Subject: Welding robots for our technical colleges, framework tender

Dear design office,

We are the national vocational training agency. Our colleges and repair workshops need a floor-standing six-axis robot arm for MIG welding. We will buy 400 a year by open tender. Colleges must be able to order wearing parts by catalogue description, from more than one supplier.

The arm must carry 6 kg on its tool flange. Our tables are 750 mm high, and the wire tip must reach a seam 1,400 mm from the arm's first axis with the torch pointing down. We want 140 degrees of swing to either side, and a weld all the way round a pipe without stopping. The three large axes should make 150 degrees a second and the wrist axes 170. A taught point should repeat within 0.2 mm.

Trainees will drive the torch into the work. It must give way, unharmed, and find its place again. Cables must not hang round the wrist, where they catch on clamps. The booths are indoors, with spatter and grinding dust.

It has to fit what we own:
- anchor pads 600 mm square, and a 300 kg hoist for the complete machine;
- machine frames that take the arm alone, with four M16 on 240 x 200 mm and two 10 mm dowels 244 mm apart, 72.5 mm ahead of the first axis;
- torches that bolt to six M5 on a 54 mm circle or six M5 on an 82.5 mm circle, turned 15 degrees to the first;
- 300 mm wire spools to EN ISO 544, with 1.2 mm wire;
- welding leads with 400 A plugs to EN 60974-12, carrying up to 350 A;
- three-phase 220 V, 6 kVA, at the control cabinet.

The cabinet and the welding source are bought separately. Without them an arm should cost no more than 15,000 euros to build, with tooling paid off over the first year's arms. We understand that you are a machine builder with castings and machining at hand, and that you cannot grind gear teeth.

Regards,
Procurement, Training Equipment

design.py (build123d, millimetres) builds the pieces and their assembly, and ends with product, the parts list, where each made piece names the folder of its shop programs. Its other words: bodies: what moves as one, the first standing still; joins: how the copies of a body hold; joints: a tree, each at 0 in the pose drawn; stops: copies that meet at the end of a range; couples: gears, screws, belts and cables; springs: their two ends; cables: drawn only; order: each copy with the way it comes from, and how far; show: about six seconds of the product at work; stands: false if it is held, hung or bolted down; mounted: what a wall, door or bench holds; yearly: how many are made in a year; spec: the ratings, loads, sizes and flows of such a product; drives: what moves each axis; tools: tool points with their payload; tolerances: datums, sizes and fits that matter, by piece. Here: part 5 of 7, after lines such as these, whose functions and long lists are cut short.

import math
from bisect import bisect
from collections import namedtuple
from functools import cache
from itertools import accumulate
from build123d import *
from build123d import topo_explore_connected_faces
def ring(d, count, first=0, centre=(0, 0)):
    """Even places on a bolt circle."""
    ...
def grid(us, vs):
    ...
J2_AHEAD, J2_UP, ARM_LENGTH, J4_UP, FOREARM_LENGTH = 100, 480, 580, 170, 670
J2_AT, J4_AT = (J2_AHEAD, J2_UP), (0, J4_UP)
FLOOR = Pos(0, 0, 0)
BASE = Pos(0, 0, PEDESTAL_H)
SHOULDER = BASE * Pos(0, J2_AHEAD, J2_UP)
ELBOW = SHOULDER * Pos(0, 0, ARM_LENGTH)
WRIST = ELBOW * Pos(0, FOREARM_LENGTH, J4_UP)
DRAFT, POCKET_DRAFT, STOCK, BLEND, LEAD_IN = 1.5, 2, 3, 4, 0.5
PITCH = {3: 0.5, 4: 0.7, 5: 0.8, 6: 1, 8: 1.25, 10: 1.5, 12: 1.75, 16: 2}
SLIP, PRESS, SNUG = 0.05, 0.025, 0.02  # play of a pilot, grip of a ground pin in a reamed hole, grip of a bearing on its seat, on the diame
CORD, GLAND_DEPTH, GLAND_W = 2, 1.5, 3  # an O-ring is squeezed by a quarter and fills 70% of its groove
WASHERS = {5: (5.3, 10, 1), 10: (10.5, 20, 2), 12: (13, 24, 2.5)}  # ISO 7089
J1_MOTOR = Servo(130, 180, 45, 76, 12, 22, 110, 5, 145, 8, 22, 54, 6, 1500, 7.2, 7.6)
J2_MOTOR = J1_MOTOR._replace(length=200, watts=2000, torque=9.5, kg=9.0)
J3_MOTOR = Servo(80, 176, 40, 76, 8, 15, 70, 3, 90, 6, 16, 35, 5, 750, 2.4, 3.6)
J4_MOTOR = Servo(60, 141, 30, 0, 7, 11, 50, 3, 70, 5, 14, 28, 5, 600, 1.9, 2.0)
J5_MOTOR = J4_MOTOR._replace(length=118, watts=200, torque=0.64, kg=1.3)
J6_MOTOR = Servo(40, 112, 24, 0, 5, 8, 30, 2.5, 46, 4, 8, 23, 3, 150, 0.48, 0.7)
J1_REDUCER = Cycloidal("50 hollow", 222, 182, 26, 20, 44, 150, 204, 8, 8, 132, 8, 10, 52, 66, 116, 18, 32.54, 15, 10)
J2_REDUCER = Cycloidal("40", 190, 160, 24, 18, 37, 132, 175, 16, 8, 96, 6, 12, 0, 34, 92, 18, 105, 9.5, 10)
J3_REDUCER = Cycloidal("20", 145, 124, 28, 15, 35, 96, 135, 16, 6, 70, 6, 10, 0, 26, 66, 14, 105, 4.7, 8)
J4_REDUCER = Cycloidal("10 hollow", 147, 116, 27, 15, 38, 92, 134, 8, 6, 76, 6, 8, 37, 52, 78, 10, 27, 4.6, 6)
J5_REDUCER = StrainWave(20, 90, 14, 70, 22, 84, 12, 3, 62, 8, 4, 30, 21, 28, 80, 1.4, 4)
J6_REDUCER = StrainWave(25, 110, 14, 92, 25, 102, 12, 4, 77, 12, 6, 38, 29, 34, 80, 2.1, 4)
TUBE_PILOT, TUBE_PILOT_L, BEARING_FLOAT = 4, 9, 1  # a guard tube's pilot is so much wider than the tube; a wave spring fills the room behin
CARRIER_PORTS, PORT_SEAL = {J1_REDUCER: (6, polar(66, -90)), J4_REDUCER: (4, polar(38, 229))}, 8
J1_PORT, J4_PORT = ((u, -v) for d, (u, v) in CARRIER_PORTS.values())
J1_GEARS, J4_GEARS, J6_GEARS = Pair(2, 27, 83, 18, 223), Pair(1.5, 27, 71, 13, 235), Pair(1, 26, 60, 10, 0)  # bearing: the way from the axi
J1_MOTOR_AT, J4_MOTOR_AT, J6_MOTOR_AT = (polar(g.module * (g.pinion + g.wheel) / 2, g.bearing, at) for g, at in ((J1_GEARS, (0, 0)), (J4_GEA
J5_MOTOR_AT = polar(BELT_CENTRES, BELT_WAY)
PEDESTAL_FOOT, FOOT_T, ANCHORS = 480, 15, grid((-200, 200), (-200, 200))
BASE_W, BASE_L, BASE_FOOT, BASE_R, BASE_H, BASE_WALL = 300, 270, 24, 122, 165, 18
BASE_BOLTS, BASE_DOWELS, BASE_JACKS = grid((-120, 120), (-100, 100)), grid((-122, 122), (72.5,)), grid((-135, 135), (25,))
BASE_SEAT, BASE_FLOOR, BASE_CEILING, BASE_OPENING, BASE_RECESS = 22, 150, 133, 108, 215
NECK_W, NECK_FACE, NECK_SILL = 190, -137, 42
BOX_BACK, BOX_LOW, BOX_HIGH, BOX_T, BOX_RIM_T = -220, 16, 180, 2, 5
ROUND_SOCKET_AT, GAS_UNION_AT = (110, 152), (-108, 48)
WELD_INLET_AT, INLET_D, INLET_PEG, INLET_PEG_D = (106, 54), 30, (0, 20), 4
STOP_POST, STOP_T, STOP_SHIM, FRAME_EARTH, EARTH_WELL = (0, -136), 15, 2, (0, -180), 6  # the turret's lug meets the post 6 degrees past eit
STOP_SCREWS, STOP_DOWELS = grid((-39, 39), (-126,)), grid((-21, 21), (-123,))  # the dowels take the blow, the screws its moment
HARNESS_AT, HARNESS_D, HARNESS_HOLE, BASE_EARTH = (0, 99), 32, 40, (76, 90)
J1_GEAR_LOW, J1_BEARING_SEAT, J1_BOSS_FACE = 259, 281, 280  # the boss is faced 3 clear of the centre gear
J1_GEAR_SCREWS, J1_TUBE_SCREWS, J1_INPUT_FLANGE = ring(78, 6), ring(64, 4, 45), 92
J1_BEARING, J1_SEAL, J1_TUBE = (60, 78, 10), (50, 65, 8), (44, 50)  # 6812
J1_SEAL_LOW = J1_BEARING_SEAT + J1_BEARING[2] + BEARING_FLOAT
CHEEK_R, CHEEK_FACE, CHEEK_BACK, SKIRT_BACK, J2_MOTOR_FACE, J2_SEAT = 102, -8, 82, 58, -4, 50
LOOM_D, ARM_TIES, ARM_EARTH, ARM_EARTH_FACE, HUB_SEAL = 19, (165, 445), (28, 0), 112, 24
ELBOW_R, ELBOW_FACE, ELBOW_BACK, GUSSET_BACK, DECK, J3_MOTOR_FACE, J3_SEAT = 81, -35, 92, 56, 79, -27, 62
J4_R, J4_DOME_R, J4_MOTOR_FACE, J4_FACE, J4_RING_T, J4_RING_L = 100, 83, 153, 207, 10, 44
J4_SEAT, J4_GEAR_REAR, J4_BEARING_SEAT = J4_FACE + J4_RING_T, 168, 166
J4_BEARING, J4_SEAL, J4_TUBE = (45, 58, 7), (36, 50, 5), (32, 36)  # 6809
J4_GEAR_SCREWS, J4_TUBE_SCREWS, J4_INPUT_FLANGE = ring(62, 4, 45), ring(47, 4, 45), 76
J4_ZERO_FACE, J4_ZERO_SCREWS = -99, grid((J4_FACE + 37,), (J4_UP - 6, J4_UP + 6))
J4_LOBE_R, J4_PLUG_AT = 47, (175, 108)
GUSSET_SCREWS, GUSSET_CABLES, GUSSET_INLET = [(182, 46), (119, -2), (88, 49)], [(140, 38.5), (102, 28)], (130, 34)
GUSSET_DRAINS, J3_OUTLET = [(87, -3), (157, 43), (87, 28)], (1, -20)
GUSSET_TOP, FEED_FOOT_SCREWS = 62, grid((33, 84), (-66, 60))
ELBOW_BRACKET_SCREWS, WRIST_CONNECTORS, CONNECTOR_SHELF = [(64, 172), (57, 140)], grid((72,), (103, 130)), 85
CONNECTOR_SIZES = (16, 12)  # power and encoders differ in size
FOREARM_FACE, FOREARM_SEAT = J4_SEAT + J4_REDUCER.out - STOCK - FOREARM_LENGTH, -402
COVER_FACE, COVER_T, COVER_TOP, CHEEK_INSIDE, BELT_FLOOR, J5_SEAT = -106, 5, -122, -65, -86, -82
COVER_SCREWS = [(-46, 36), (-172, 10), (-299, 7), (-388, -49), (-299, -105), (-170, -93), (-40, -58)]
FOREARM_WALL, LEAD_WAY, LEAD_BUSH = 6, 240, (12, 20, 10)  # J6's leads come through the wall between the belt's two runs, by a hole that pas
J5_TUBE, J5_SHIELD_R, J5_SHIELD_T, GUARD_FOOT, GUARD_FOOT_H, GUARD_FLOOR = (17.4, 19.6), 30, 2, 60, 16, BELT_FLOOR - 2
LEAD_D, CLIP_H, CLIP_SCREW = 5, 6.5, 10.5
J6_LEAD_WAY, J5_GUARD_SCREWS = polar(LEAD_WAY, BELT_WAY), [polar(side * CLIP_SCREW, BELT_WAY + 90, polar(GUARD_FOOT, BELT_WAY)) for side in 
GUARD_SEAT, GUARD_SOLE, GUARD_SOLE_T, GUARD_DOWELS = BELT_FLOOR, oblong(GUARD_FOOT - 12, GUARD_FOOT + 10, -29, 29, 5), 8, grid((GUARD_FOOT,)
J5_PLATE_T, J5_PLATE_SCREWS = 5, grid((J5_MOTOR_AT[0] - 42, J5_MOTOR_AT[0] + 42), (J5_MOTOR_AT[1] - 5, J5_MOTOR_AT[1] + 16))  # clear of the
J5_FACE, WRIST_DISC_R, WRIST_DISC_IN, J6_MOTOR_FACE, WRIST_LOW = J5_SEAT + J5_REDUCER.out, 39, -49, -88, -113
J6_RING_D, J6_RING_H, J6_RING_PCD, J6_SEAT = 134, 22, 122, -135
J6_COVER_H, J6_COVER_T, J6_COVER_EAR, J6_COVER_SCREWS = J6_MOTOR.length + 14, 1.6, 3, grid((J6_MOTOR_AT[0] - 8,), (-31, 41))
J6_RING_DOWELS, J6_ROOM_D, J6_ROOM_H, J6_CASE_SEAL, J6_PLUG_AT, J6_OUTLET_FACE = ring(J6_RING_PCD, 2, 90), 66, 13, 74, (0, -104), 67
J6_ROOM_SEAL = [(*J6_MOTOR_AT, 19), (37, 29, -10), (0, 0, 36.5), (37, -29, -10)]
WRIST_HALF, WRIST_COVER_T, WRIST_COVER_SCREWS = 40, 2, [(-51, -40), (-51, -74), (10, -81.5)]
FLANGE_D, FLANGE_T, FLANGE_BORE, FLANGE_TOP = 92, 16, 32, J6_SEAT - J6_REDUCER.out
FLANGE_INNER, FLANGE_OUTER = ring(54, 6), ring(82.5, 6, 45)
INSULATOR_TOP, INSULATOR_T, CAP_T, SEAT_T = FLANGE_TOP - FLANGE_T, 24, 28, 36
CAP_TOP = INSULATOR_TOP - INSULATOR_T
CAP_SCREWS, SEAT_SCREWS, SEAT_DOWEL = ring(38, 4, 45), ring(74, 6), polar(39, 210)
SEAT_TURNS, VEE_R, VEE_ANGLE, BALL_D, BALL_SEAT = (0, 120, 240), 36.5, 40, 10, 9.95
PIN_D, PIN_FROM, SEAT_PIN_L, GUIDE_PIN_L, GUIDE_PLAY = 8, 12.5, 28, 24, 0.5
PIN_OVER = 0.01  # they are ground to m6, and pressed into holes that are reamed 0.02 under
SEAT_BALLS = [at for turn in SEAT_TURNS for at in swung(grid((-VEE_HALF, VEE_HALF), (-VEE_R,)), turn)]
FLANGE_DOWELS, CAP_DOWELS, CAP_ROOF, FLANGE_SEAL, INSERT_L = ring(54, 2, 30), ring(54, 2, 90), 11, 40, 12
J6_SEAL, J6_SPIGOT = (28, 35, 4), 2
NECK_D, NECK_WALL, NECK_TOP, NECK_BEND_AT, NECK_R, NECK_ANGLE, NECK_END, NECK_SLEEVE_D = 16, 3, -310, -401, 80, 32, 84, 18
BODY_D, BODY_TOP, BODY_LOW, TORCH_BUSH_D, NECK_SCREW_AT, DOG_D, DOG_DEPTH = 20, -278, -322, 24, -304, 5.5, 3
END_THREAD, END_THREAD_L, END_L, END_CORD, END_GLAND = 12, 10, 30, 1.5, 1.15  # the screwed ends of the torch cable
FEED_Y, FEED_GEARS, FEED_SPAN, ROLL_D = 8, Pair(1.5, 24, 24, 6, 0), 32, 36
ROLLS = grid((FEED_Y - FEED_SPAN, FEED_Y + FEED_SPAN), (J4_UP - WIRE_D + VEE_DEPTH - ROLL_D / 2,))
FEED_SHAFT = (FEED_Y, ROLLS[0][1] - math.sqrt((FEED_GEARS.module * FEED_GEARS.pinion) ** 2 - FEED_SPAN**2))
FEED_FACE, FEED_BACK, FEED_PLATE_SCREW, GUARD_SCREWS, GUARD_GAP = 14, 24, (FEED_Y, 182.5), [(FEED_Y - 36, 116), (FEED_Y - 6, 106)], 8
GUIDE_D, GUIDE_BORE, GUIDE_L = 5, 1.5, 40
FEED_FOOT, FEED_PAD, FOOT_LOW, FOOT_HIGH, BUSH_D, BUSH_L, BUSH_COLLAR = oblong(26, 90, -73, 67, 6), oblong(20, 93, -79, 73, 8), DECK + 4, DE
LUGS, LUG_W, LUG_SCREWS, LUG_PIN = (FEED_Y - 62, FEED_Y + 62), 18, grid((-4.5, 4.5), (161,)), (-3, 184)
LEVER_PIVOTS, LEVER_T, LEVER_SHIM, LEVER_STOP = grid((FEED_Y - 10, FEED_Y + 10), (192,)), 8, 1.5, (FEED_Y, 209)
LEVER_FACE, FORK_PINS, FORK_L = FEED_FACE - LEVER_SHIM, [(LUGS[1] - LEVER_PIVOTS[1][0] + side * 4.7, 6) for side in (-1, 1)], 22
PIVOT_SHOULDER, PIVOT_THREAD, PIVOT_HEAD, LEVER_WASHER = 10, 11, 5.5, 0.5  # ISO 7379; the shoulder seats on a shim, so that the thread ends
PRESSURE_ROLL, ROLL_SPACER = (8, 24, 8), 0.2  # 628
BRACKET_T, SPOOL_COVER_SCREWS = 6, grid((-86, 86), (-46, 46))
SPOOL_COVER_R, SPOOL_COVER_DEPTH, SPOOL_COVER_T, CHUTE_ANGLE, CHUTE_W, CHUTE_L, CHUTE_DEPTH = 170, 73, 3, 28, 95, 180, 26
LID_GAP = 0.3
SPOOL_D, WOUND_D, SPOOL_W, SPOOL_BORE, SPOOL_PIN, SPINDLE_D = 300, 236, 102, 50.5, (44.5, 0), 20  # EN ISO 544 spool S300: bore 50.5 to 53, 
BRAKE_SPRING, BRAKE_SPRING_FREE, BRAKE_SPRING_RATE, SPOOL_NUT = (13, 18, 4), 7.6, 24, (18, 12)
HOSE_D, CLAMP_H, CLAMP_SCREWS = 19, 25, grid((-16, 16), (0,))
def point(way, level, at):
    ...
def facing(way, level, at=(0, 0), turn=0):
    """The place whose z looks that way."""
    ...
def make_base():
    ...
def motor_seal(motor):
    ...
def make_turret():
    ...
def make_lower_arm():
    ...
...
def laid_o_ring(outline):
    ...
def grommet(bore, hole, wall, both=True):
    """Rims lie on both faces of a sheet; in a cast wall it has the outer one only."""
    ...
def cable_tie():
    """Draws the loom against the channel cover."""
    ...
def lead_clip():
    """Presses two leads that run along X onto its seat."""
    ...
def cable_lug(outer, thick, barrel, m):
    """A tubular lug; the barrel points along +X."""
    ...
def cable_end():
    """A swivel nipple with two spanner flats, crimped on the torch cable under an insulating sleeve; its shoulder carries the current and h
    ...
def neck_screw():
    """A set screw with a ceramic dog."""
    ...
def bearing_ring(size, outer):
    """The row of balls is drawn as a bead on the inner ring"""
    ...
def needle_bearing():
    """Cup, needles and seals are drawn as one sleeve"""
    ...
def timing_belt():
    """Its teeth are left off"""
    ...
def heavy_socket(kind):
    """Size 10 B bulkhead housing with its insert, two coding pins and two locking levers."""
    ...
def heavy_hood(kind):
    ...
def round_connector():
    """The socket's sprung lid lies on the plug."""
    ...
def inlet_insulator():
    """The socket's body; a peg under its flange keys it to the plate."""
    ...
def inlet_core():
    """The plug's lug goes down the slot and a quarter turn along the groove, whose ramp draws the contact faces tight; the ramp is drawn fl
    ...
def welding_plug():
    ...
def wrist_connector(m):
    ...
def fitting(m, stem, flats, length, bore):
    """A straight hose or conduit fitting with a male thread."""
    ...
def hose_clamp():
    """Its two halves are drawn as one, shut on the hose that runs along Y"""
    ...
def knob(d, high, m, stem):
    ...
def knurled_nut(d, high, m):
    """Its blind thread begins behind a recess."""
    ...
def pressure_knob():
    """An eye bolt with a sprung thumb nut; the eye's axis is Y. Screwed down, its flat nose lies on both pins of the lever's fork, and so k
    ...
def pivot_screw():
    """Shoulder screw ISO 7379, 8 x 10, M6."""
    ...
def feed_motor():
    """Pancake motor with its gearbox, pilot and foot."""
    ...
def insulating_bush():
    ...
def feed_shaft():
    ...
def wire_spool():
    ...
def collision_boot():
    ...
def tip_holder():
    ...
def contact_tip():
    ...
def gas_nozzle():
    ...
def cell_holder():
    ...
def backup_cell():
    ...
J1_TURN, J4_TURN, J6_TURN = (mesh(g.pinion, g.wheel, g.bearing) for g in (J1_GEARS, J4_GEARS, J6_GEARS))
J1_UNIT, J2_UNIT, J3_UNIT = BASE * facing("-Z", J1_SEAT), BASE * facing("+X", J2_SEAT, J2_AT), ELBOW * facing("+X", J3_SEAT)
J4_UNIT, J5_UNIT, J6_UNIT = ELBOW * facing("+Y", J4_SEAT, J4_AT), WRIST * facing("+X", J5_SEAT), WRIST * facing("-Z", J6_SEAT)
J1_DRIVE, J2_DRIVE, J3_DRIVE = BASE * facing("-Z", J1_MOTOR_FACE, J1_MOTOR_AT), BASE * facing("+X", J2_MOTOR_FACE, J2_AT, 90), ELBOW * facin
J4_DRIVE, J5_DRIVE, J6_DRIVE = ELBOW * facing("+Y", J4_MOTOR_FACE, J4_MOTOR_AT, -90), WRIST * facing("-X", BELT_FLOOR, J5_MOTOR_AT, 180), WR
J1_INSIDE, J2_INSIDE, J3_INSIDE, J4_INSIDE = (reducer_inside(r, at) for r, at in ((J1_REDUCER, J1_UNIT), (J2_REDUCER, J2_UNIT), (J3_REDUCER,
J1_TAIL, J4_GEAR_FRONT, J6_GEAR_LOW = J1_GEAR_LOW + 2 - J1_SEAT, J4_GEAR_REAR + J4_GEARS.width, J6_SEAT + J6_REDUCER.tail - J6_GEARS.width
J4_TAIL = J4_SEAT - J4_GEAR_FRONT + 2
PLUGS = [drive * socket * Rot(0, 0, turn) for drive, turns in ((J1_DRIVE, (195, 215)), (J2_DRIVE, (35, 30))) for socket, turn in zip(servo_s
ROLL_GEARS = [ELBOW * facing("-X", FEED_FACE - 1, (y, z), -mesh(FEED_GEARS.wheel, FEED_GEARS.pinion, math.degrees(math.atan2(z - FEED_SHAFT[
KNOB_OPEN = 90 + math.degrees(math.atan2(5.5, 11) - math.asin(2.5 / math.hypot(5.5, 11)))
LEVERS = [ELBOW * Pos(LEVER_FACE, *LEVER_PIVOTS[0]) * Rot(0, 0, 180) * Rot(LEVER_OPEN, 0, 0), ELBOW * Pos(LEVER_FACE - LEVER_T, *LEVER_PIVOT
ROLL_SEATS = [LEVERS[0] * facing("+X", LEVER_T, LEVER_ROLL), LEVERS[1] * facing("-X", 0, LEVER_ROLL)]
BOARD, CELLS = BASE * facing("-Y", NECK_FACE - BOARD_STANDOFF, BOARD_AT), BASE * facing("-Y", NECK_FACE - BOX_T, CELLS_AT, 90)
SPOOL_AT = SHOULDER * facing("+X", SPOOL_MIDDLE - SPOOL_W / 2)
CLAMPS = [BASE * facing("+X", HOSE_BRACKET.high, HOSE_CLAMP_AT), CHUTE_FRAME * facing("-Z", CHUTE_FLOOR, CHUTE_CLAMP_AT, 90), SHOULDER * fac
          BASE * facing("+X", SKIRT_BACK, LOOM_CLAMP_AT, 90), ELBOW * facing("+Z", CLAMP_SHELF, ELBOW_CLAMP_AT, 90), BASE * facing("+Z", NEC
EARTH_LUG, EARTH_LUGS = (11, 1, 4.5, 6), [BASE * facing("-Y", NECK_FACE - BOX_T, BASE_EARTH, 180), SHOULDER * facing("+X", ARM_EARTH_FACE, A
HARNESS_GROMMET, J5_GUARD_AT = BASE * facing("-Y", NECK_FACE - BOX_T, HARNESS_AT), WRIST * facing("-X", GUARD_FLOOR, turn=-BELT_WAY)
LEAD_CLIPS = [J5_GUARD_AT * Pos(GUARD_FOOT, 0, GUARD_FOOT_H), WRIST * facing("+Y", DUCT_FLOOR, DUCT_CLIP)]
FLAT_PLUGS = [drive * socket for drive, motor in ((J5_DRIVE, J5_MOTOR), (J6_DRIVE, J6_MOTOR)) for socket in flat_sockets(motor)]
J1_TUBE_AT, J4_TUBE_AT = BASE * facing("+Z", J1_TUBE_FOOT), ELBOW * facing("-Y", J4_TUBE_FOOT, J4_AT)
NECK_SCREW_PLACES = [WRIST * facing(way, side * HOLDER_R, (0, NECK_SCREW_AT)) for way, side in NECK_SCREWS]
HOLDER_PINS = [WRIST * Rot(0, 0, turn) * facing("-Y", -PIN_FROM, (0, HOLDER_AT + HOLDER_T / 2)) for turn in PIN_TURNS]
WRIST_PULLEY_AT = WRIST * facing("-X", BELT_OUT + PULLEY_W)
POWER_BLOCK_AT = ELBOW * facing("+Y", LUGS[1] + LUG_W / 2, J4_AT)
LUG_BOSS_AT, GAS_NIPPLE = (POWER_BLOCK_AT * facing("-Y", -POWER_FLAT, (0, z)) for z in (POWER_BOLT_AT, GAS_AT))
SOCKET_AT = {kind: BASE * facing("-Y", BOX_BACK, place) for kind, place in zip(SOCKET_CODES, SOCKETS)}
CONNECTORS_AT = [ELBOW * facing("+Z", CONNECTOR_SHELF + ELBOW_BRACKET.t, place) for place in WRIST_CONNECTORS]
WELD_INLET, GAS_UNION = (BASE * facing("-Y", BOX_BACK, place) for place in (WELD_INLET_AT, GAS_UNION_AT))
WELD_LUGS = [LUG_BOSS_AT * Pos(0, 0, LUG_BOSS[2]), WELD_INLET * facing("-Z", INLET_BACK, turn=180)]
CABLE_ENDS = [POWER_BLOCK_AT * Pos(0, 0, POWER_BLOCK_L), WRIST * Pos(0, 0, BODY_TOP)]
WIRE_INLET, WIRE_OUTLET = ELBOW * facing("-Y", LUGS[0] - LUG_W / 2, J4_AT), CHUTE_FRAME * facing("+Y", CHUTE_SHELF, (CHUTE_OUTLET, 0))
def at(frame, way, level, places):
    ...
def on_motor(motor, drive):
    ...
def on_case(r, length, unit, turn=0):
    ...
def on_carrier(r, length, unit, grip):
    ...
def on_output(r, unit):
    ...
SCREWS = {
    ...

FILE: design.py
    "J3 grease plug": ("ISO4026", 10, 10, at(ELBOW, "+Z", DECK, [J3_OUTLET])),
    "Gusset screw": ("ISO7380", 4, 8, at(ELBOW, "-X", GUSSET_PLATE.low, GUSSET_SCREWS)),
    "J4 case screw": on_case(J4_REDUCER, 35, J4_UNIT, -32.5),
    "J4 carrier screw": on_carrier(J4_REDUCER, 25, J4_UNIT, FOREARM_SEAT - FOREARM_FACE - STOCK),
    "J4 tube screw": ("ISO4762", 3, 8, at(J4_UNIT, "+Z", J4_REDUCER.out + 3, J4_TUBE_SCREWS)),
    "J4 gear screw": ("ISO4762", 5, 12, at(ELBOW * Pos(0, 0, J4_UP), "-Y", J4_GEAR_REAR + 5.5, J4_GEAR_SCREWS)),
    "J4 motor screw": on_motor(J4_MOTOR, J4_DRIVE),
    "J4 grease plug": ("ISO4026", 10, 10, at(ELBOW, "-X", J4_MOTOR_AT[0] - J4_LOBE_R + 2, [J4_PLUG_AT])),
    "J4 inlet plug": ("ISO4026", 5, 6, at(WRIST, "+Y", FOREARM_SEAT, [J4_PORT])),
    "Zero plate screw": ("ISO7380", 3, 6, at(ELBOW, "-X", ZERO_PLATE.low, J4_ZERO_SCREWS)),
    "Elbow bracket screw": ("ISO4762", 6, 12, at(ELBOW, "-Y", J4_MOTOR_FACE - ELBOW_BRACKET.t, ELBOW_BRACKET_SCREWS)),
    "Elbow clamp screw": ("ISO4762", 5, 30, at(CLAMPS[4], "+Z", CLAMP_H, CLAMP_SCREWS)),
    "Feed motor screw": ("ISO4762", 5, 20, at(ELBOW, "+Z", FOOT_HIGH + BUSH_COLLAR, FEED_FOOT_SCREWS)),
    "Feeder plate screw": ("ISO4762", 6, 16, at(ELBOW, "-X", FEED_FACE + 6.2, [FEED_PLATE_SCREW])),
    "Guard screw": ("ISO4762", 6, 30, at(ELBOW, "-X", GEAR_GUARD.low, GUARD_SCREWS)),
    "Locking screw": ("ISO4026", 4, 8, at(ELBOW, "-X", 1 - FEED_FACE, grid(LUGS, (J4_UP,)))),
    "Guide screw": ("ISO4026", 4, 6, at(ELBOW, "-X", (SLIP - GUIDE_D) / 2 - 6, [(FEED_Y, J4_UP)])),
    "Feed pinion screw": ("ISO4762", 5, 10, at(ELBOW, "-X", ROLL_SIDE - 1.2, [FEED_SHAFT])),
    "Lug screw": ("ISO4762", 4, 16, at(ELBOW, "+X", FEED_BACK, LUG_SCREW_PLACES)),
    "Pressure roll screw": ("ISO7380", 8, 16, [seat * Pos(0, 0, ROLL_SPACER + PRESSURE_ROLL[2]) for seat in ROLL_SEATS]),
    "Lug bolt": ("ISO4762", 10, 20, [lug * Pos(0, 0, WELD_LUG[1] + WASHERS[10][2]) for lug in WELD_LUGS]),
    "J5 case screw": ("ISO4762", 3, 20, at(J5_UNIT, "-Z", -J5_REDUCER.flange, ring(J5_REDUCER.case_pcd, J5_REDUCER.case_n))),
    "Pulley set screw": ("ISO4026", 4, 8, at(WRIST_PULLEY_AT, "-X", -J5_REDUCER.shaft / 2 - 8, WRIST_PULLEY_CUTS[0].at)),
    "J5 output screw": ("ISO4762", 4, 20, at(WRIST, "+X", WRIST_DISC_IN, spline_threads(J5_REDUCER))),
    "J5 motor screw": on_motor(J5_MOTOR, J5_DRIVE),
    "J5 plate screw": ("ISO4762", 5, 12, at(WRIST, "-X", J5_MOTOR_PLATE.low, J5_PLATE_SCREWS)),
    "J5 tube screw": ("ISO4762", 4, 35, at(WRIST, "-X", GUARD_FLOOR - GUARD_FOOT_H - CLIP_H, J5_GUARD_SCREWS)),
    "Lead clip screw": ("ISO4762", 4, 12, at(LEAD_CLIPS[1], "+Z", CLIP_H, [(0, CLIP_SCREW)])),
    "Wrist cover screw": ("ISO7380", 3, 8, at(WRIST, "+Y", WRIST_COVER.high, WRIST_COVER_SCREWS)),
    "Plug screw": ("ISO7380", 3, 12, [plug * Pos(*FLAT_PLUG_SCREW, FLAT_PLUG_H) for plug in FLAT_PLUGS]),
    "Cover screw": ("ISO7380", 4, 12, at(WRIST, "-X", COVER_FACE - COVER_T, COVER_SCREWS)),
    "J6 motor screw": on_motor(J6_MOTOR, J6_DRIVE),
    "J6 cover screw": ("ISO4762", 4, 10, at(WRIST, "+Z", J6_MOTOR_FACE + J6_COVER_EAR, J6_COVER_SCREWS)),
    "J6 ring screw": ("ISO4762", 4, 30, at(WRIST, "-Z", J6_SEAT, WRIST_RING_SCREWS)),
    "J6 case screw": ("ISO4762", 4, 12, at(WRIST, "+Z", WRIST_LOW - 4.5, J6_CASE_SCREWS)),
    "J6 grease plug": ("ISO4026", 8, 8, at(WRIST, "-X", -70, [J6_PLUG_AT])),
    "J6 outlet plug": ("ISO7380", 6, 8, at(WRIST, "+X", J6_OUTLET_FACE + 1, [J6_PLUG_AT])),
    "Flange screw": ("ISO4762", 6, 20, at(WRIST, "-Z", INSULATOR_TOP + 6.5, FLANGE_SCREWS)),
    "Insulator screw": ("ISO4762", 5, 20, at(WRIST, "-Z", CAP_TOP + 14 - WASHERS[5][2], FLANGE_OUTER)),
    "Cap screw": ("ISO4762", 5, 16, at(WRIST, "-Z", CAP_TOP - CAP_ROOF / 2, CAP_SCREWS)),
    "Seat screw": ("ISO4762", 4, 40, at(WRIST, "-Z", HOLDER_AT, SEAT_SCREWS)),
}
J1_PINION_AT, J4_PINION_AT, J6_PINION_AT = BASE * facing("+Z", J1_GEAR_LOW, J1_MOTOR_AT, J1_TURN), ELBOW * facing("-Y", J4_GEAR_FRONT, J4_MOTOR_AT, J4_TURN), WRIST * facing("+Z", J6_GEAR_LOW, J6_MOTOR_AT, J6_TURN)
MOTOR_PULLEY_AT = WRIST * facing("+X", BELT_OUT, J5_MOTOR_AT)
for joint, place, motor, cut, length in (("J1", J1_PINION_AT, J1_MOTOR, J1_PINION.cuts[0], 8), ("J4", J4_PINION_AT, J4_MOTOR, J4_PINION.cuts[0], 6),
                                         ("J5", MOTOR_PULLEY_AT, J5_MOTOR, MOTOR_PULLEY_CUTS[0], 6), ("J6", J6_PINION_AT, J6_MOTOR, J6_PINION.cuts[0], 5)):
    SCREWS[f"{joint} set screw"] = ("ISO4026", cut.size, length, at(place, "+Y", motor.shaft / 2 + length, cut.at))


def screws(name):
    *size, places = SCREWS[name]
    return [place * screw(*size) for place in places]


if __name__ == "__main__":
    assembly = Compound(children=[
        FLOOR * make_pedestal_foot(),  # Pedestal foot-1
        Pos(0, 0, FOOT_T) * make_pedestal_column(),  # Pedestal column-1
        BASE * make_pedestal_top(),  # Pedestal top-1
        *[place * dowel(10, 30) for place in at(BASE, "+Z", -15, BASE_DOWELS)],  # Base dowel
        BASE * make_base(),  # Base-1
        *[place * washer(17, 30, 3) for place in at(BASE, "+Z", BASE_SEAT, BASE_BOLTS)],  # Washer
        BASE * facing("+Z", BASE_H + STOP_T, STOP_POST) * washer(16.1, 22, STOP_SHIM),  # Stop shim-1
        BASE * make_stop_block(),  # Stop block-1
        *[place * dowel(10, 30) for place in at(BASE, "+Z", BASE_H - 15, STOP_DOWELS)],  # Stop dowel
        BASE * make_pointer(),  # Pointer-1
        BASE * make_box_tray(),  # Box tray-1
        BASE * make_box_hood(),  # Box hood-1
        BASE * make_box_rim(),  # Box rim-1
        HARNESS_GROMMET * grommet(HARNESS_D, HARNESS_HOLE, BOX_T),  # Harness grommet-1
        HARNESS_GROMMET * Pos(0, 0, 1.5) * washer(HARNESS_D, HARNESS_D + 2.6, 4.8),  # Harness tie-1
        *[place * cable_lug(*EARTH_LUG) for place in EARTH_LUGS],  # Earth lug
        BASE * make_nameplate(),  # Nameplate-1
        *[place * drive_rivet() for place in at(BASE, "+Z", NAMEPLATE.high, NAMEPLATE_RIVETS)],  # Nameplate rivet
        BASE * make_connector_plate(),  # Connector plate-1
        SOCKET_AT["power"] * heavy_socket("power"),  # Socket-1
        SOCKET_AT["power"] * heavy_hood("power"),  # Socket hood-1
        SOCKET_AT["encoder"] * heavy_socket("encoder"),  # Encoder socket-1
        SOCKET_AT["encoder"] * heavy_hood("encoder"),  # Encoder hood-1
        *[place * nut(4) for place in at(BASE, "+Y", PLATE_IN, SOCKET_SCREWS) + at(BASE, "+Y", NECK_FACE, CELL_HOLDER_SCREWS)],  # Nut M4
        BASE * facing("-Y", BOX_BACK, ROUND_SOCKET_AT) * round_connector(),  # Feeder connector-1
        BASE * facing("+Y", PLATE_IN, ROUND_SOCKET_AT) * nut(24),  # Connector nut-1
        WELD_INLET * inlet_core(),  # Welding inlet-1
        WELD_INLET * inlet_insulator(),  # Inlet insulator-1
        WELD_INLET * welding_plug(),  # Welding plug-1
        BASE * facing("+Y", PLATE_IN, WELD_INLET_AT) * nut(INLET_D),  # Inlet nut-1
        GAS_UNION * fitting(16, 12, 22, 34, 6),  # Gas union-1
        BASE * facing("+Y", PLATE_IN, GAS_UNION_AT) * nut(16),  # Gas union nut-1
        *[place * washer(3, 4.2, BOARD_STANDOFF) for place in at(BOARD, "+Z", -BOARD_STANDOFF, BOARD_HOLES)],  # Standoff
        BOARD * make_battery_board(),  # Battery board-1
        CELLS * cell_holder(),  # Cell holder-1
        *[CELLS * facing("+X", 0, (y, 10)) * backup_cell() for y in (-8.5, 8.5)],  # Backup cell
        BASE * make_turret(),  # Turret-1
        J1_TUBE_AT * make_j1_guard_tube(),  # J1 guard tube-1
        J1_TUBE_AT * Pos(0, 0, TUBE_PILOT_L / 2) * o_ring(tube_seal(J1_TUBE)),  # J1 tube O-ring-1
        BASE * facing("+Z", BASE_FLOOR - GLAND_DEPTH / 2, J1_PORT) * o_ring(PORT_SEAL),  # J1 port O-ring-1
        BASE * facing("+Z", J1_GEAR_LOW) * make_j1_centre_gear(),  # J1 centre gear-1
        BASE * facing("+Z", J1_BEARING_SEAT) * bearing_ring(J1_BEARING, False),  # J1 bearing inner ring-1
        BASE * facing("+Z", J1_BEARING_SEAT) * bearing_ring(J1_BEARING, True),  # J1 bearing outer ring-1
        BASE * facing("+Z", J1_BEARING_SEAT + J1_BEARING[2]) * washer(71, 77.6, BEARING_FLOAT),  # J1 wave washer-1

        BASE * facing("-Z", J1_SEAL_LOW + J1_SEAL[2]) * lip_seal(*J1_SEAL),  # J1 tube seal-1
        J1_PINION_AT * make_j1_pinion(),  # J1 pinion-1
        *[place * elbow_plug(SOCKET_THREADS[0]) for place in PLUGS[::2]],  # Motor plug
        *[place * elbow_plug(SOCKET_THREADS[1]) for place in PLUGS[1::2]],  # Encoder plug
        BASE * make_cable_bracket(),  # Cable bracket-1
        BASE * make_hose_bracket(),  # Hose bracket-1
        *[place * hose_clamp() for place in CLAMPS],  # Hose clamp
        SHOULDER * make_lower_arm(),  # Lower arm-1
        *[place * Pos(0, 0, -WASHERS[12][2]) * washer(*WASHERS[12]) for place in SCREWS["J2 carrier screw"][3]],  # J2 carrier washer
        *[place * Pos(0, 0, -WASHERS[10][2]) * washer(*WASHERS[10]) for place in SCREWS["J3 carrier screw"][3]],  # J3 carrier washer
        SHOULDER * make_channel_cover(),  # Channel cover-1
        *[SHOULDER * Pos(0, 0, z) * cable_tie() for z in ARM_TIES],  # Cable tie
        *[unit * Pos(0, 0, r.out + GLAND_DEPTH / 2) * o_ring(HUB_SEAL) for unit, r in ((J2_UNIT, J2_REDUCER), (J3_UNIT, J3_REDUCER))],  # Hub O-ring
        SHOULDER * make_spool_bracket(),  # Spool bracket-1
        SHOULDER * facing("+X", SPOOL_BRACKET.high) * make_spool_spindle(),  # Spool spindle-1
        CHUTE_FRAME * make_spool_cover(),  # Spool cover-1
        *[place * washer(6.4, 18, 1.6) for place in at(SHOULDER, "+X", SPOOL_BRACKET.high + SPOOL_COVER_T, SPOOL_COVER_SCREWS)],  # Cover washer
        CHUTE_FRAME * Pos(0, 0, LID_GAP) * make_spool_lid(),  # Spool lid-1
        CHUTE_FRAME * facing("+Z", LID_GAP + SPOOL_COVER_DEPTH) * knob(40, 12, 6, 12),  # Lid knob-1
        CHUTE_FRAME * make_chute_bracket(),  # Chute bracket-1
        *[place * fitting(10, 12, 14, 36, 4) for place in (WIRE_OUTLET, WIRE_INLET)],  # Conduit fitting
        WIRE_OUTLET * facing("-Z", -CHUTE_BRACKET.t) * nut(10),  # Fitting nut-1
        SPOOL_AT * make_spool_hub(),  # Spool hub-1
        SPOOL_AT * wire_spool(),  # Wire spool-1
        SPOOL_AT * Pos(0, 0, SPOOL_W) * make_spool_brake_disc(),  # Spool brake disc-1
        SPOOL_AT * Pos(0, 0, SPOOL_W + BRAKE_DISC.high) * washer(*BRAKE_SPRING),  # Spool wave washer-1
        SPOOL_AT * Pos(0, 0, SPOOL_W + BRAKE_DISC.high + BRAKE_SPRING[2]) * nut(12, *SPOOL_NUT),  # Spool nut-1
        ELBOW * make_elbow_housing(),  # Elbow housing-1
        ELBOW * make_gusset_cover(),  # Gusset cover-1
        *[place * grommet(14, 18, 2) for place in at(ELBOW, "-X", GUSSET_PLATE.low, GUSSET_CABLES)],  # Gusset grommet
        ELBOW * facing("+X", GUSSET_BACK, GUSSET_INLET) * grommet(20, 25, 10, False),  # Inlet bush-1
        ELBOW * facing("+Y", J4_FACE, J4_AT) * make_j4_ring(),  # J4 ring-1
        ELBOW * make_zero_plate(),  # Zero plate-1
        J4_TUBE_AT * make_j4_guard_tube(),  # J4 guard tube-1
        J4_TUBE_AT * Pos(0, 0, TUBE_PILOT_L / 2) * o_ring(tube_seal(J4_TUBE)),  # J4 tube O-ring-1
        WRIST * facing("+Y", FOREARM_FACE + STOCK + GLAND_DEPTH / 2, J4_PORT) * o_ring(PORT_SEAL),  # J4 port O-ring-1
        ELBOW * facing("-Y", J4_GEAR_FRONT, J4_AT) * make_j4_centre_gear(),  # J4 centre gear-1
        ELBOW * facing("-Y", J4_BEARING_SEAT, J4_AT) * bearing_ring(J4_BEARING, False),  # J4 bearing inner ring-1
        ELBOW * facing("-Y", J4_BEARING_SEAT, J4_AT) * bearing_ring(J4_BEARING, True),  # J4 bearing outer ring-1
        ELBOW * facing("-Y", J4_BEARING_SEAT - J4_BEARING[2], J4_AT) * washer(52.5, 57.6, BEARING_FLOAT),  # J4 wave washer-1
        ELBOW * facing("+Y", J4_MOTOR_FACE + 0.5, J4_AT) * lip_seal(*J4_SEAL),  # J4 tube seal-1
        J4_PINION_AT * make_j4_pinion(),  # J4 pinion-1
        ELBOW * make_elbow_bracket(),  # Elbow bracket-1
        CONNECTORS_AT[0] * wrist_connector(CONNECTOR_SIZES[0]),  # Wrist connector-1
        CONNECTORS_AT[1] * wrist_connector(CONNECTOR_SIZES[1]),  # Wrist encoder connector-1
        CONNECTORS_AT[0] * facing("-Z", -ELBOW_BRACKET.t) * nut(16),  # Wrist connector nut-1
        CONNECTORS_AT[1] * facing("-Z", -ELBOW_BRACKET.t) * nut(12, 16, 4),  # Encoder connector nut-1
        ELBOW * make_feeder_pad(),  # Feeder pad-1
        ELBOW * feed_motor(),  # Feed motor-1
        *[place * insulating_bush() for place in at(ELBOW, "+Z", FOOT_HIGH, FEED_FOOT_SCREWS)],  # Insulating bush
        ELBOW * facing("+X", ROLL_SIDE, FEED_SHAFT) * feed_shaft(),  # Feed shaft-1
        ELBOW * facing("+X", ROLL_SIDE, FEED_SHAFT) * make_feed_pinion(),  # Feed pinion-1
        ELBOW * facing("-X", ROLL_SIDE, FEED_SHAFT) * washer(5.3, 15, 1.2),  # Feed pinion washer-1
        ELBOW * make_feeder_plate(),  # Feeder plate-1
        *[ELBOW * Pos(0, y, 0) * make_feeder_lug() for y in LUGS],  # Feeder lug
        *[place * make_roll_pin() for place in at(ELBOW, "+X", 0, ROLLS)],  # Roll pin
        *[place * washer(10.1, 24, 1) for place in at(ELBOW, "-X", FEED_FACE, ROLLS)],  # Roll shim
        *[place * make_roll_gear() for place in ROLL_GEARS],  # Roll gear
        *[place * Pos(0, 0, ROLL_SEAT + ROLL_W - 1 - ROLL_BEARING[2]) * needle_bearing() for place in ROLL_GEARS],  # Roll bearing
        *[place * Pos(*ROLL_KEY, 0.5) * dowel(3, 12) for place in ROLL_GEARS],  # Roll key
        *[place * Pos(0, 0, ROLL_SEAT + ROLL_W / 2) * make_feed_roll() for place in ROLL_GEARS],  # Feed roll
        ELBOW * facing("+X", 0, (FEED_Y, J4_UP)) * make_guide_post(),  # Guide post-1
        *[ELBOW * facing("+Y", FEED_Y + y, J4_AT) * washer(GUIDE_BORE, GUIDE_D - SLIP, GUIDE_L) for y in (-GUIDE_L / 2, FEED_SPAN + 11)],  # Guide tube
        *[place * washer(6.4, 10, GUARD_GAP) for place in at(ELBOW, "-X", FEED_FACE, GUARD_SCREWS)],  # Guard spacer
        ELBOW * make_gear_guard(),  # Gear guard-1
        *[place * knurled_nut(24, 10, ROLL_STUD) for place in at(ELBOW, "-X", ROLL_PIN_END, ROLLS)],  # Roll knob
        *[place * make_pressure_lever() for place in LEVERS],  # Pressure lever
        *[place * pivot_screw() for place in at(ELBOW, "-X", LEVER_FACE, LEVER_PIVOTS)],  # Lever pivot
        *[place * dowel(4, FORK_L) for place in at(LEVERS[0], "+X", 0, FORK_PINS) + at(LEVERS[1], "-X", LEVER_T, FORK_PINS)],  # Fork pin
        *[place * washer(6.1, 12, LEVER_SHIM) for place in at(ELBOW, "-X", FEED_FACE, LEVER_PIVOTS)],  # Pivot shim
        *[place * washer(8.1, 14, LEVER_SHIM) for place in at(ELBOW, "-X", LEVER_FACE - LEVER_T - LEVER_WASHER, LEVER_PIVOTS)],  # Lever shim
        *[place * washer(8.4, 16, LEVER_WASHER) for place in at(ELBOW, "-X", LEVER_FACE - LEVER_T, LEVER_PIVOTS)],  # Lever wave washer
        ELBOW * facing("-X", FEED_BACK, LEVER_STOP) * dowel(4, 20),  # Lever stop-1
        *[seat * washer(8.1, 14, ROLL_SPACER) for seat in ROLL_SEATS],  # Roll spacer
        *[seat * Pos(0, 0, ROLL_SPACER) * bearing_ring(PRESSURE_ROLL, False) for seat in ROLL_SEATS],  # Pressure roll inner ring
        *[seat * Pos(0, 0, ROLL_SPACER) * bearing_ring(PRESSURE_ROLL, True) for seat in ROLL_SEATS],  # Pressure roll
        *[ELBOW * Pos(LUG_PIN[0], y, LUG_PIN[1]) * Rot(0, -KNOB_OPEN, 0) * pressure_knob() for y in LUGS],  # Pressure knob
        *[ELBOW * facing("+Y", y - LUG_W / 2, LUG_PIN) * dowel(4, LUG_W) for y in LUGS],  # Knob pin
        POWER_BLOCK_AT * make_power_block(),  # Power block-1
        LUG_BOSS_AT * make_lug_boss(),  # Lug boss-1
        *[place * cable_end() for place in CABLE_ENDS],  # Cable end
        *[place * Pos(0, 0, END_GLAND / 2) * o_ring(END_THREAD, END_CORD) for place in CABLE_ENDS],  # Cable end O-ring
        *[lug * cable_lug(*WELD_LUG) for lug in WELD_LUGS],  # Cable lug
        *[lug * Pos(0, 0, WELD_LUG[1]) * washer(*WASHERS[10]) for lug in WELD_LUGS],  # Lug washer
        GAS_NIPPLE * fitting(5, 5, 10, 20, 2.5),  # Gas nipple-1
        WRIST * make_forearm(),  # Forearm-1
        WRIST * make_forearm_cover(),  # Forearm cover-1
        WRIST * make_j5_motor_plate(),  # J5 motor plate-1
        MOTOR_PULLEY_AT * make_motor_pulley(),  # Motor pulley-1
        WRIST_PULLEY_AT * make_wrist_pulley(),  # Wrist pulley-1
        WRIST * timing_belt(),  # Belt-1
        WRIST * facing("-X", GUARD_FLOOR, J6_LEAD_WAY) * grommet(*LEAD_BUSH, False),  # Lead bush-1
        J5_GUARD_AT * make_j5_guard_tube(),  # J5 guard tube-1
        *[place * dowel(4, 12) for place in at(J5_GUARD_AT, "+Z", GUARD_FLOOR - GUARD_SEAT - 6, GUARD_DOWELS)],  # Guard dowel
        *[place * lead_clip() for place in LEAD_CLIPS],  # Lead clip
        *[place * flat_plug("power") for place in FLAT_PLUGS[::2]],  # Wrist motor plug
        *[place * flat_plug("encoder") for place in FLAT_PLUGS[1::2]],  # Wrist encoder plug
        WRIST * make_wrist_body(),  # Wrist body-1
        WRIST * make_wrist_cover(),  # Wrist cover-1
        WRIST * facing("+X", J6_OUTLET_FACE, J6_PLUG_AT) * washer(6.2, 10, 1),  # J6 outlet washer-1
        *[place * dowel(4, 12) for place in at(WRIST, "+Z", WRIST_LOW - 6, J6_RING_DOWELS)],  # J6 ring dowel
        WRIST * Pos(0, 0, WRIST_LOW + GLAND_DEPTH / 2) * laid_o_ring(J6_ROOM_SEAL),  # J6 room O-ring-1
        J6_UNIT * Pos(0, 0, -J6_REDUCER.flange - GLAND_DEPTH / 2) * o_ring(J6_CASE_SEAL),  # J6 case O-ring-1
        WRIST * Pos(0, 0, J6_MOTOR_FACE) * make_j6_motor_cover(),  # J6 motor cover-1
        J6_PINION_AT * make_j6_pinion(),  # J6 pinion-1
        WRIST * facing("+Z", J6_GEAR_LOW) * make_j6_centre_gear(),  # J6 centre gear-1
        WRIST * facing("-Z", J6_GUARD_TOP) * make_j6_guard_tube(),  # J6 guard tube-1
        WRIST * facing("+Z", J6_SEAT) * make_j6_ring(),  # J6 ring-1
        WRIST * facing("+Z", INSULATOR_TOP) * make_tool_flange(),  # Tool flange-1
        WRIST * facing("+Z", INSULATOR_TOP + J6_SEAL_LOW) * lip_seal(*J6_SEAL),  # J6 tube seal-1
        WRIST * facing("+Z", CAP_TOP) * make_insulator(),  # Insulator-1
        WRIST * Pos(0, 0, FLANGE_TOP - GLAND_DEPTH / 2) * o_ring(FLANGE_SEAL),  # Flange O-ring-1
        *[place * dowel(5, 16) for place in at(WRIST, "+Z", INSULATOR_TOP - 9, FLANGE_DOWELS)],  # Flange dowel
        *[place * dowel(5, 16) for place in at(WRIST, "+Z", CAP_TOP - 6.5, CAP_DOWELS)],  # Cap dowel
        *[place * washer(5, 8, INSERT_L) for place in at(WRIST, "+Z", CAP_TOP, CAP_SCREWS)],  # Thread insert
        *[place * washer(*WASHERS[5]) for place in at(WRIST, "-Z", CAP_TOP + 14, FLANGE_OUTER)],  # Insulator washer
        WRIST * facing("+Z", CAP_TOP - CAP_T) * make_collision_cap(),  # Collision cap-1
        WRIST * facing("+Z", SEAT_LOW) * make_collision_seat(),  # Collision seat-1
        *[place * Sphere(BALL_D / 2) for place in at(WRIST, "+Z", BALL_AT, SEAT_BALLS)],  # Seat ball
        WRIST * facing("+Z", SEAT_LOW + SEAT_T - 6, SEAT_DOWEL) * dowel(4, 12),  # Seat dowel-1
        *[place * dowel(PIN_D + PIN_OVER, SEAT_PIN_L) for place in HOLDER_PINS[:-1]],  # Seat pin
        HOLDER_PINS[-1] * dowel(PIN_D + PIN_OVER, GUIDE_PIN_L),  # Guide pin-1
        WRIST * facing("+Z", HOLDER_AT + HOLDER_T) * make_collision_spring(),  # Collision spring-1
        WRIST * facing("+Z", HOLDER_AT) * make_torch_holder(),  # Torch holder-1
        WRIST * facing("+Z", HOLDER_AT) * make_torch_bush(),  # Torch bush-1
        WRIST * facing("+Z", BODY_TOP) * make_torch_body(),  # Torch body-1
        *[place * neck_screw() for place in NECK_SCREW_PLACES],  # Neck screw
        WRIST * facing("+Z", SEAT_LOW) * collision_boot(),  # Boot-1
        WRIST * make_torch_neck(),  # Torch neck-1
        WRIST * along_neck(NECK_D, NECK_SLEEVE_D, BODY_LOW, 1),  # Neck sleeve-1
        WRIST * NECK_MOUTH * tip_holder(),  # Tip holder-1
        WRIST * NECK_MOUTH * Pos(0, 0, 32) * contact_tip(),  # Contact tip-1
        WRIST * NECK_MOUTH * gas_nozzle(),  # Gas nozzle-1
        J1_DRIVE * servo_case(J1_MOTOR),  # J1 motor-1
        J1_DRIVE * Rot(0, 0, -J1_TURN) * servo_rotor(J1_MOTOR),  # J1 rotor-1
        J1_DRIVE * servo_stator(J1_MOTOR),  # J1 stator-1
        J1_DRIVE * servo_brake(J1_MOTOR),  # J1 brake-1
        J1_DRIVE * servo_encoder(J1_MOTOR),  # J1 encoder-1
        J1_DRIVE * Pos(0, 0, GLAND_DEPTH / 2) * o_ring(motor_seal(J1_MOTOR)),  # J1 motor O-ring-1
        J2_DRIVE * servo_case(J2_MOTOR),  # J2 motor-1
        J2_DRIVE * servo_rotor(J2_MOTOR),  # J2 rotor-1
        J2_DRIVE * servo_stator(J2_MOTOR),  # J2 stator-1
        J2_DRIVE * servo_brake(J2_MOTOR),  # J2 brake-1
        J2_DRIVE * servo_encoder(J2_MOTOR),  # J2 encoder-1
        J2_DRIVE * Pos(0, 0, GLAND_DEPTH / 2) * o_ring(motor_seal(J2_MOTOR)),  # J2 motor O-ring-1
        J3_DRIVE * servo_case(J3_MOTOR),  # J3 motor-1
        J3_DRIVE * servo_rotor(J3_MOTOR),  # J3 rotor-1
        J3_DRIVE * servo_stator(J3_MOTOR),  # J3 stator-1
        J3_DRIVE * servo_brake(J3_MOTOR),  # J3 brake-1
        J3_DRIVE * servo_encoder(J3_MOTOR),  # J3 encoder-1
        J3_DRIVE * Pos(0, 0, GLAND_DEPTH / 2) * o_ring(motor_seal(J3_MOTOR)),  # J3 motor O-ring-1
        J4_DRIVE * servo_case(J4_MOTOR),  # J4 motor-1
        J4_DRIVE * Rot(0, 0, 90 - J4_TURN) * servo_rotor(J4_MOTOR),  # J4 rotor-1
        J4_DRIVE * servo_stator(J4_MOTOR),  # J4 stator-1
        J4_DRIVE * servo_brake(J4_MOTOR),  # J4 brake-1
        J4_DRIVE * servo_encoder(J4_MOTOR),  # J4 encoder-1
        J4_DRIVE * Pos(0, 0, GLAND_DEPTH / 2) * o_ring(motor_seal(J4_MOTOR)),  # J4 motor O-ring-1
        J5_DRIVE * servo_case(J5_MOTOR),  # J5 motor-1
        J5_DRIVE * Rot(0, 0, 180) * servo_rotor(J5_MOTOR),  # J5 rotor-1
        J5_DRIVE * servo_stator(J5_MOTOR),  # J5 stator-1
        J5_DRIVE * servo_brake(J5_MOTOR),  # J5 brake-1
        J5_DRIVE * servo_encoder(J5_MOTOR),  # J5 encoder-1
        J6_DRIVE * servo_case(J6_MOTOR),  # J6 motor-1
        J6_DRIVE * Rot(0, 0, 180 - J6_TURN) * servo_rotor(J6_MOTOR),  # J6 rotor-1
        J6_DRIVE * servo_stator(J6_MOTOR),  # J6 stator-1
        J6_DRIVE * servo_brake(J6_MOTOR),  # J6 brake-1
        J6_DRIVE * servo_encoder(J6_MOTOR),  # J6 encoder-1
        J6_DRIVE * Pos(0, 0, GLAND_DEPTH / 2) * o_ring(motor_seal(J6_MOTOR)),  # J6 motor O-ring-1
        J1_UNIT * Rot(0, 0, 22.5) * cycloidal_case(J1_REDUCER),  # J1 case-1
        J1_UNIT * cycloidal_carrier(J1_REDUCER),  # J1 carrier-1
        J1_UNIT * hollow_input(J1_REDUCER, J1_TAIL, J1_INPUT_FLANGE, J1_GEAR_SCREWS, 6),  # J1 input gear-1
        *[place * cycloidal_disc(J1_REDUCER) for place in J1_INSIDE[0]],  # J1 cycloidal disc
        *[place * cycloidal_crank(J1_REDUCER) for place in J1_INSIDE[1]],  # J1 crankshaft
        *[place * main_bearing(J1_REDUCER) for place in J1_INSIDE[2]],  # J1 main bearing
        J1_INSIDE[3] * reducer_seal(J1_REDUCER),  # J1 oil seal-1
        J1_UNIT * Pos(0, 0, case_seal(J1_REDUCER)[1]) * o_ring(case_seal(J1_REDUCER)[0]),  # J1 case O-ring-1
        J2_UNIT * cycloidal_case(J2_REDUCER),  # J2 case-1
        J2_UNIT * cycloidal_carrier(J2_REDUCER),  # J2 carrier-1
        J2_UNIT * Rot(0, 0, 90) * solid_input(J2_REDUCER, J2_MOTOR, J2_MOTOR_FACE + J2_MOTOR.pilot_h + 1 - J2_SEAT),  # J2 input gear-1

        *[place * cycloidal_disc(J2_REDUCER) for place in J2_INSIDE[0]],  # J2 cycloidal disc
        *[place * cycloidal_crank(J2_REDUCER) for place in J2_INSIDE[1]],  # J2 crankshaft
        *[place * main_bearing(J2_REDUCER) for place in J2_INSIDE[2]],  # J2 main bearing
        J2_INSIDE[3] * reducer_seal(J2_REDUCER),  # J2 oil seal-1
        J2_UNIT * Pos(0, 0, case_seal(J2_REDUCER)[1]) * o_ring(case_seal(J2_REDUCER)[0]),  # J2 case O-ring-1
        J3_UNIT * cycloidal_case(J3_REDUCER),  # J3 case-1
        J3_UNIT * cycloidal_carrier(J3_REDUCER),  # J3 carrier-1
        J3_UNIT * Rot(0, 0, 180) * solid_input(J3_REDUCER, J3_MOTOR, J3_MOTOR_FACE + J3_MOTOR.pilot_h + 1 - J3_SEAT),  # J3 input gear-1
        *[place * cycloidal_disc(J3_REDUCER) for place in J3_INSIDE[0]],  # J3 cycloidal disc
        *[place * cycloidal_crank(J3_REDUCER) for place in J3_INSIDE[1]],  # J3 crankshaft
        *[place * main_bearing(J3_REDUCER) for place in J3_INSIDE[2]],  # J3 main bearing
        J3_INSIDE[3] * reducer_seal(J3_REDUCER),  # J3 oil seal-1
        J3_UNIT * Pos(0, 0, case_seal(J3_REDUCER)[1]) * o_ring(case_seal(J3_REDUCER)[0]),  # J3 case O-ring-1
        J4_UNIT * Rot(0, 0, -32.5) * cycloidal_case(J4_REDUCER),  # J4 case-1
        J4_UNIT * cycloidal_carrier(J4_REDUCER),  # J4 carrier-1
        J4_UNIT * hollow_input(J4_REDUCER, J4_TAIL, J4_INPUT_FLANGE, J4_GEAR_SCREWS, 5),  # J4 input gear-1
        *[place * cycloidal_disc(J4_REDUCER) for place in J4_INSIDE[0]],  # J4 cycloidal disc
        *[place * cycloidal_crank(J4_REDUCER) for place in J4_INSIDE[1]],  # J4 crankshaft
        *[place * main_bearing(J4_REDUCER) for place in J4_INSIDE[2]],  # J4 main bearing
        J4_INSIDE[3] * reducer_seal(J4_REDUCER),  # J4 oil seal-1
        J4_UNIT * Pos(0, 0, case_seal(J4_REDUCER)[1]) * o_ring(case_seal(J4_REDUCER)[0]),  # J4 case O-ring-1
        J5_UNIT * flexspline(J5_REDUCER),  # J5 flexspline-1
        J5_UNIT * crossed_roller(J5_REDUCER),  # J5 crossed roller bearing-1
        J5_UNIT * circular_spline(J5_REDUCER),  # J5 circular spline-1
        J5_UNIT * wave_generator(J5_REDUCER, PULLEY_W + PULLEY_RIM),  # J5 wave generator-1
        J6_UNIT * flexspline(J6_REDUCER),  # J6 flexspline-1
        J6_UNIT * crossed_roller(J6_REDUCER),  # J6 crossed roller bearing-1
        J6_UNIT * circular_spline(J6_REDUCER),  # J6 circular spline-1
        J6_UNIT * wave_generator(J6_REDUCER, J6_GEARS.width),  # J6 wave generator-1
        on_output(J1_REDUCER, J1_UNIT) * output_dowel(J1_REDUCER),  # J1 dowel-1
        on_output(J2_REDUCER, J2_UNIT) * output_dowel(J2_REDUCER),  # J2 dowel-1
        on_output(J3_REDUCER, J3_UNIT) * output_dowel(J3_REDUCER),  # J3 dowel-1
        on_output(J4_REDUCER, J4_UNIT) * output_dowel(J4_REDUCER),  # J4 dowel-1
        on_output(J5_REDUCER, J5_UNIT) * output_dowel(J5_REDUCER),  # J5 dowel-1
        on_output(J6_REDUCER, J6_UNIT) * output_dowel(J6_REDUCER),  # J6 dowel-1
        *screws("Base bolt"),  # Base bolt
        *screws("Stop block screw"),  # Stop block screw
        *screws("Stop post"),  # Stop post
        *screws("Turret stop screw"),  # Turret stop screw
        *screws("Pointer screw"),  # Pointer screw
        *screws("Base clamp screw"),  # Base clamp screw
        *screws("Box screw"),  # Box screw
        *screws("Earth screw"),  # Earth screw
        *screws("Connector plate screw"),  # Connector plate screw
        *screws("Socket screw"),  # Socket screw
        *screws("Board screw"),  # Board screw
        *screws("Cell holder screw"),  # Cell holder screw
        *screws("J1 case screw"),  # J1 case screw
        *screws("J1 carrier screw"),  # J1 carrier screw
        *screws("J1 tube screw"),  # J1 tube screw
        *screws("J1 gear screw"),  # J1 gear screw
        *screws("J1 motor screw"),  # J1 motor screw
        *screws("J1 grease plug"),  # J1 grease plug
        *screws("J1 inlet plug"),  # J1 inlet plug
        *screws("Cheek screw"),  # Cheek screw
        *screws("Cable bracket screw"),  # Cable bracket screw
        *screws("Hose bracket screw"),  # Hose bracket screw
        *screws("Turret clamp screw"),  # Turret clamp screw
        *screws("Loom clamp screw"),  # Loom clamp screw
        *screws("J2 grease plug"),  # J2 grease plug
        *screws("J2 case screw"),  # J2 case screw
        *screws("J2 carrier screw"),  # J2 carrier screw
        *screws("J2 motor screw"),  # J2 motor screw
        *screws("Hub grease plug"),  # Hub grease plug
        *screws("Channel cover screw"),  # Channel cover screw
        *screws("Arm clamp screw"),  # Arm clamp screw
        *screws("Spool bracket screw"),  # Spool bracket screw
        *screws("Spindle screw"),  # Spindle screw
        *screws("Spool cover screw"),  # Spool cover screw
        *screws("Driving pin"),  # Driving pin
        *screws("Chute screw"),  # Chute screw
        *screws("Chute clamp screw"),  # Chute clamp screw
        *screws("J3 case screw"),  # J3 case screw
        *screws("J3 carrier screw"),  # J3 carrier screw
        *screws("J3 motor screw"),  # J3 motor screw
        *screws("J3 grease plug"),  # J3 grease plug
        *screws("Gusset screw"),  # Gusset screw
        *screws("J4 case screw"),  # J4 case screw
        *screws("J4 carrier screw"),  # J4 carrier screw
        *screws("J4 tube screw"),  # J4 tube screw
        *screws("J4 gear screw"),  # J4 gear screw
        *screws("J4 motor screw"),  # J4 motor screw
        *screws("J4 grease plug"),  # J4 grease plug
        *screws("J4 inlet plug"),  # J4 inlet plug
        *screws("Zero plate screw"),  # Zero plate screw
        *screws("Feed motor screw"),  # Feed motor screw
        *screws("Feeder plate screw"),  # Feeder plate screw
        *screws("Guard screw"),  # Guard screw
        *screws("Locking screw"),  # Locking screw
        *screws("Guide screw"),  # Guide screw
        *screws("Feed pinion screw"),  # Feed pinion screw
        *screws("Lug screw"),  # Lug screw
        *screws("Pressure roll screw"),  # Pressure roll screw
        *screws("Lug bolt"),  # Lug bolt
        *screws("J5 case screw"),  # J5 case screw
        *screws("Pulley set screw"),  # Pulley set screw
        *screws("J5 output screw"),  # J5 output screw
        *screws("J5 motor screw"),  # J5 motor screw
        *screws("J5 plate screw"),  # J5 plate screw
        *screws("Cover screw"),  # Cover screw
        *screws("J6 motor screw"),  # J6 motor screw
        *screws("J6 cover screw"),  # J6 cover screw
        *screws("J6 ring screw"),  # J6 ring screw
        *screws("J6 case screw"),  # J6 case screw
        *screws("J6 grease plug"),  # J6 grease plug
        *screws("J6 outlet plug"),  # J6 outlet plug
        *screws("Flange screw"),  # Flange screw
        *screws("Insulator screw"),  # Insulator screw
        *screws("Cap screw"),  # Cap screw
        *screws("Seat screw"),  # Seat screw
        *screws("Frame earth screw"),  # Frame earth screw
        *screws("J2 draw bolt"),  # J2 draw bolt
        *screws("J3 draw bolt"),  # J3 draw bolt
        *screws("Elbow bracket screw"),  # Elbow bracket screw
        *screws("Elbow clamp screw"),  # Elbow clamp screw
        *screws("J5 tube screw"),  # J5 tube screw
        *screws("Lead clip screw"),  # Lead clip screw
        *screws("Wrist cover screw"),  # Wrist cover screw
        *screws("Plug screw"),  # Plug screw
        *screws("J1 set screw"),  # J1 set screw
        *screws("J4 set screw"),  # J4 set screw
        *screws("J5 set screw"),  # J5 set screw
        *screws("J6 set screw"),  # J6 set screw
    ])


# ================================================================ the product
def names(*pieces):
    return [f"{piece}-{k + 1}" for piece in pieces for k in range(len(SCREWS[piece][3]) if piece in SCREWS else COUNTS.get(piece, 1))]


def xyz(place, *local):
    return [round(v, 3) for v in (place * Pos(*(local or (0, 0, 0)))).position]


def way_of(place, *local):
    return [round(a - b, 5) for a, b in zip((place * Pos(*(local or (0, 0, 1)))).position, place.position)]


def made(material, finish, **more):
    return {"material": material, "finish": finish, **more}


def bought(name, finish, grams=None, **more):
    return {"bought": name, "finish": finish, **({"grams": round(grams)} if grams else {}), **more}


def threads(m, low, high, places=((0, 0),), male=False, pitch=None, way="+Z"):
    return [{"male": male, "d": m, "pitch": pitch or PITCH[m], "from": list(point(way, high, place)), "to": list(point(way, low, place))} for place in places]
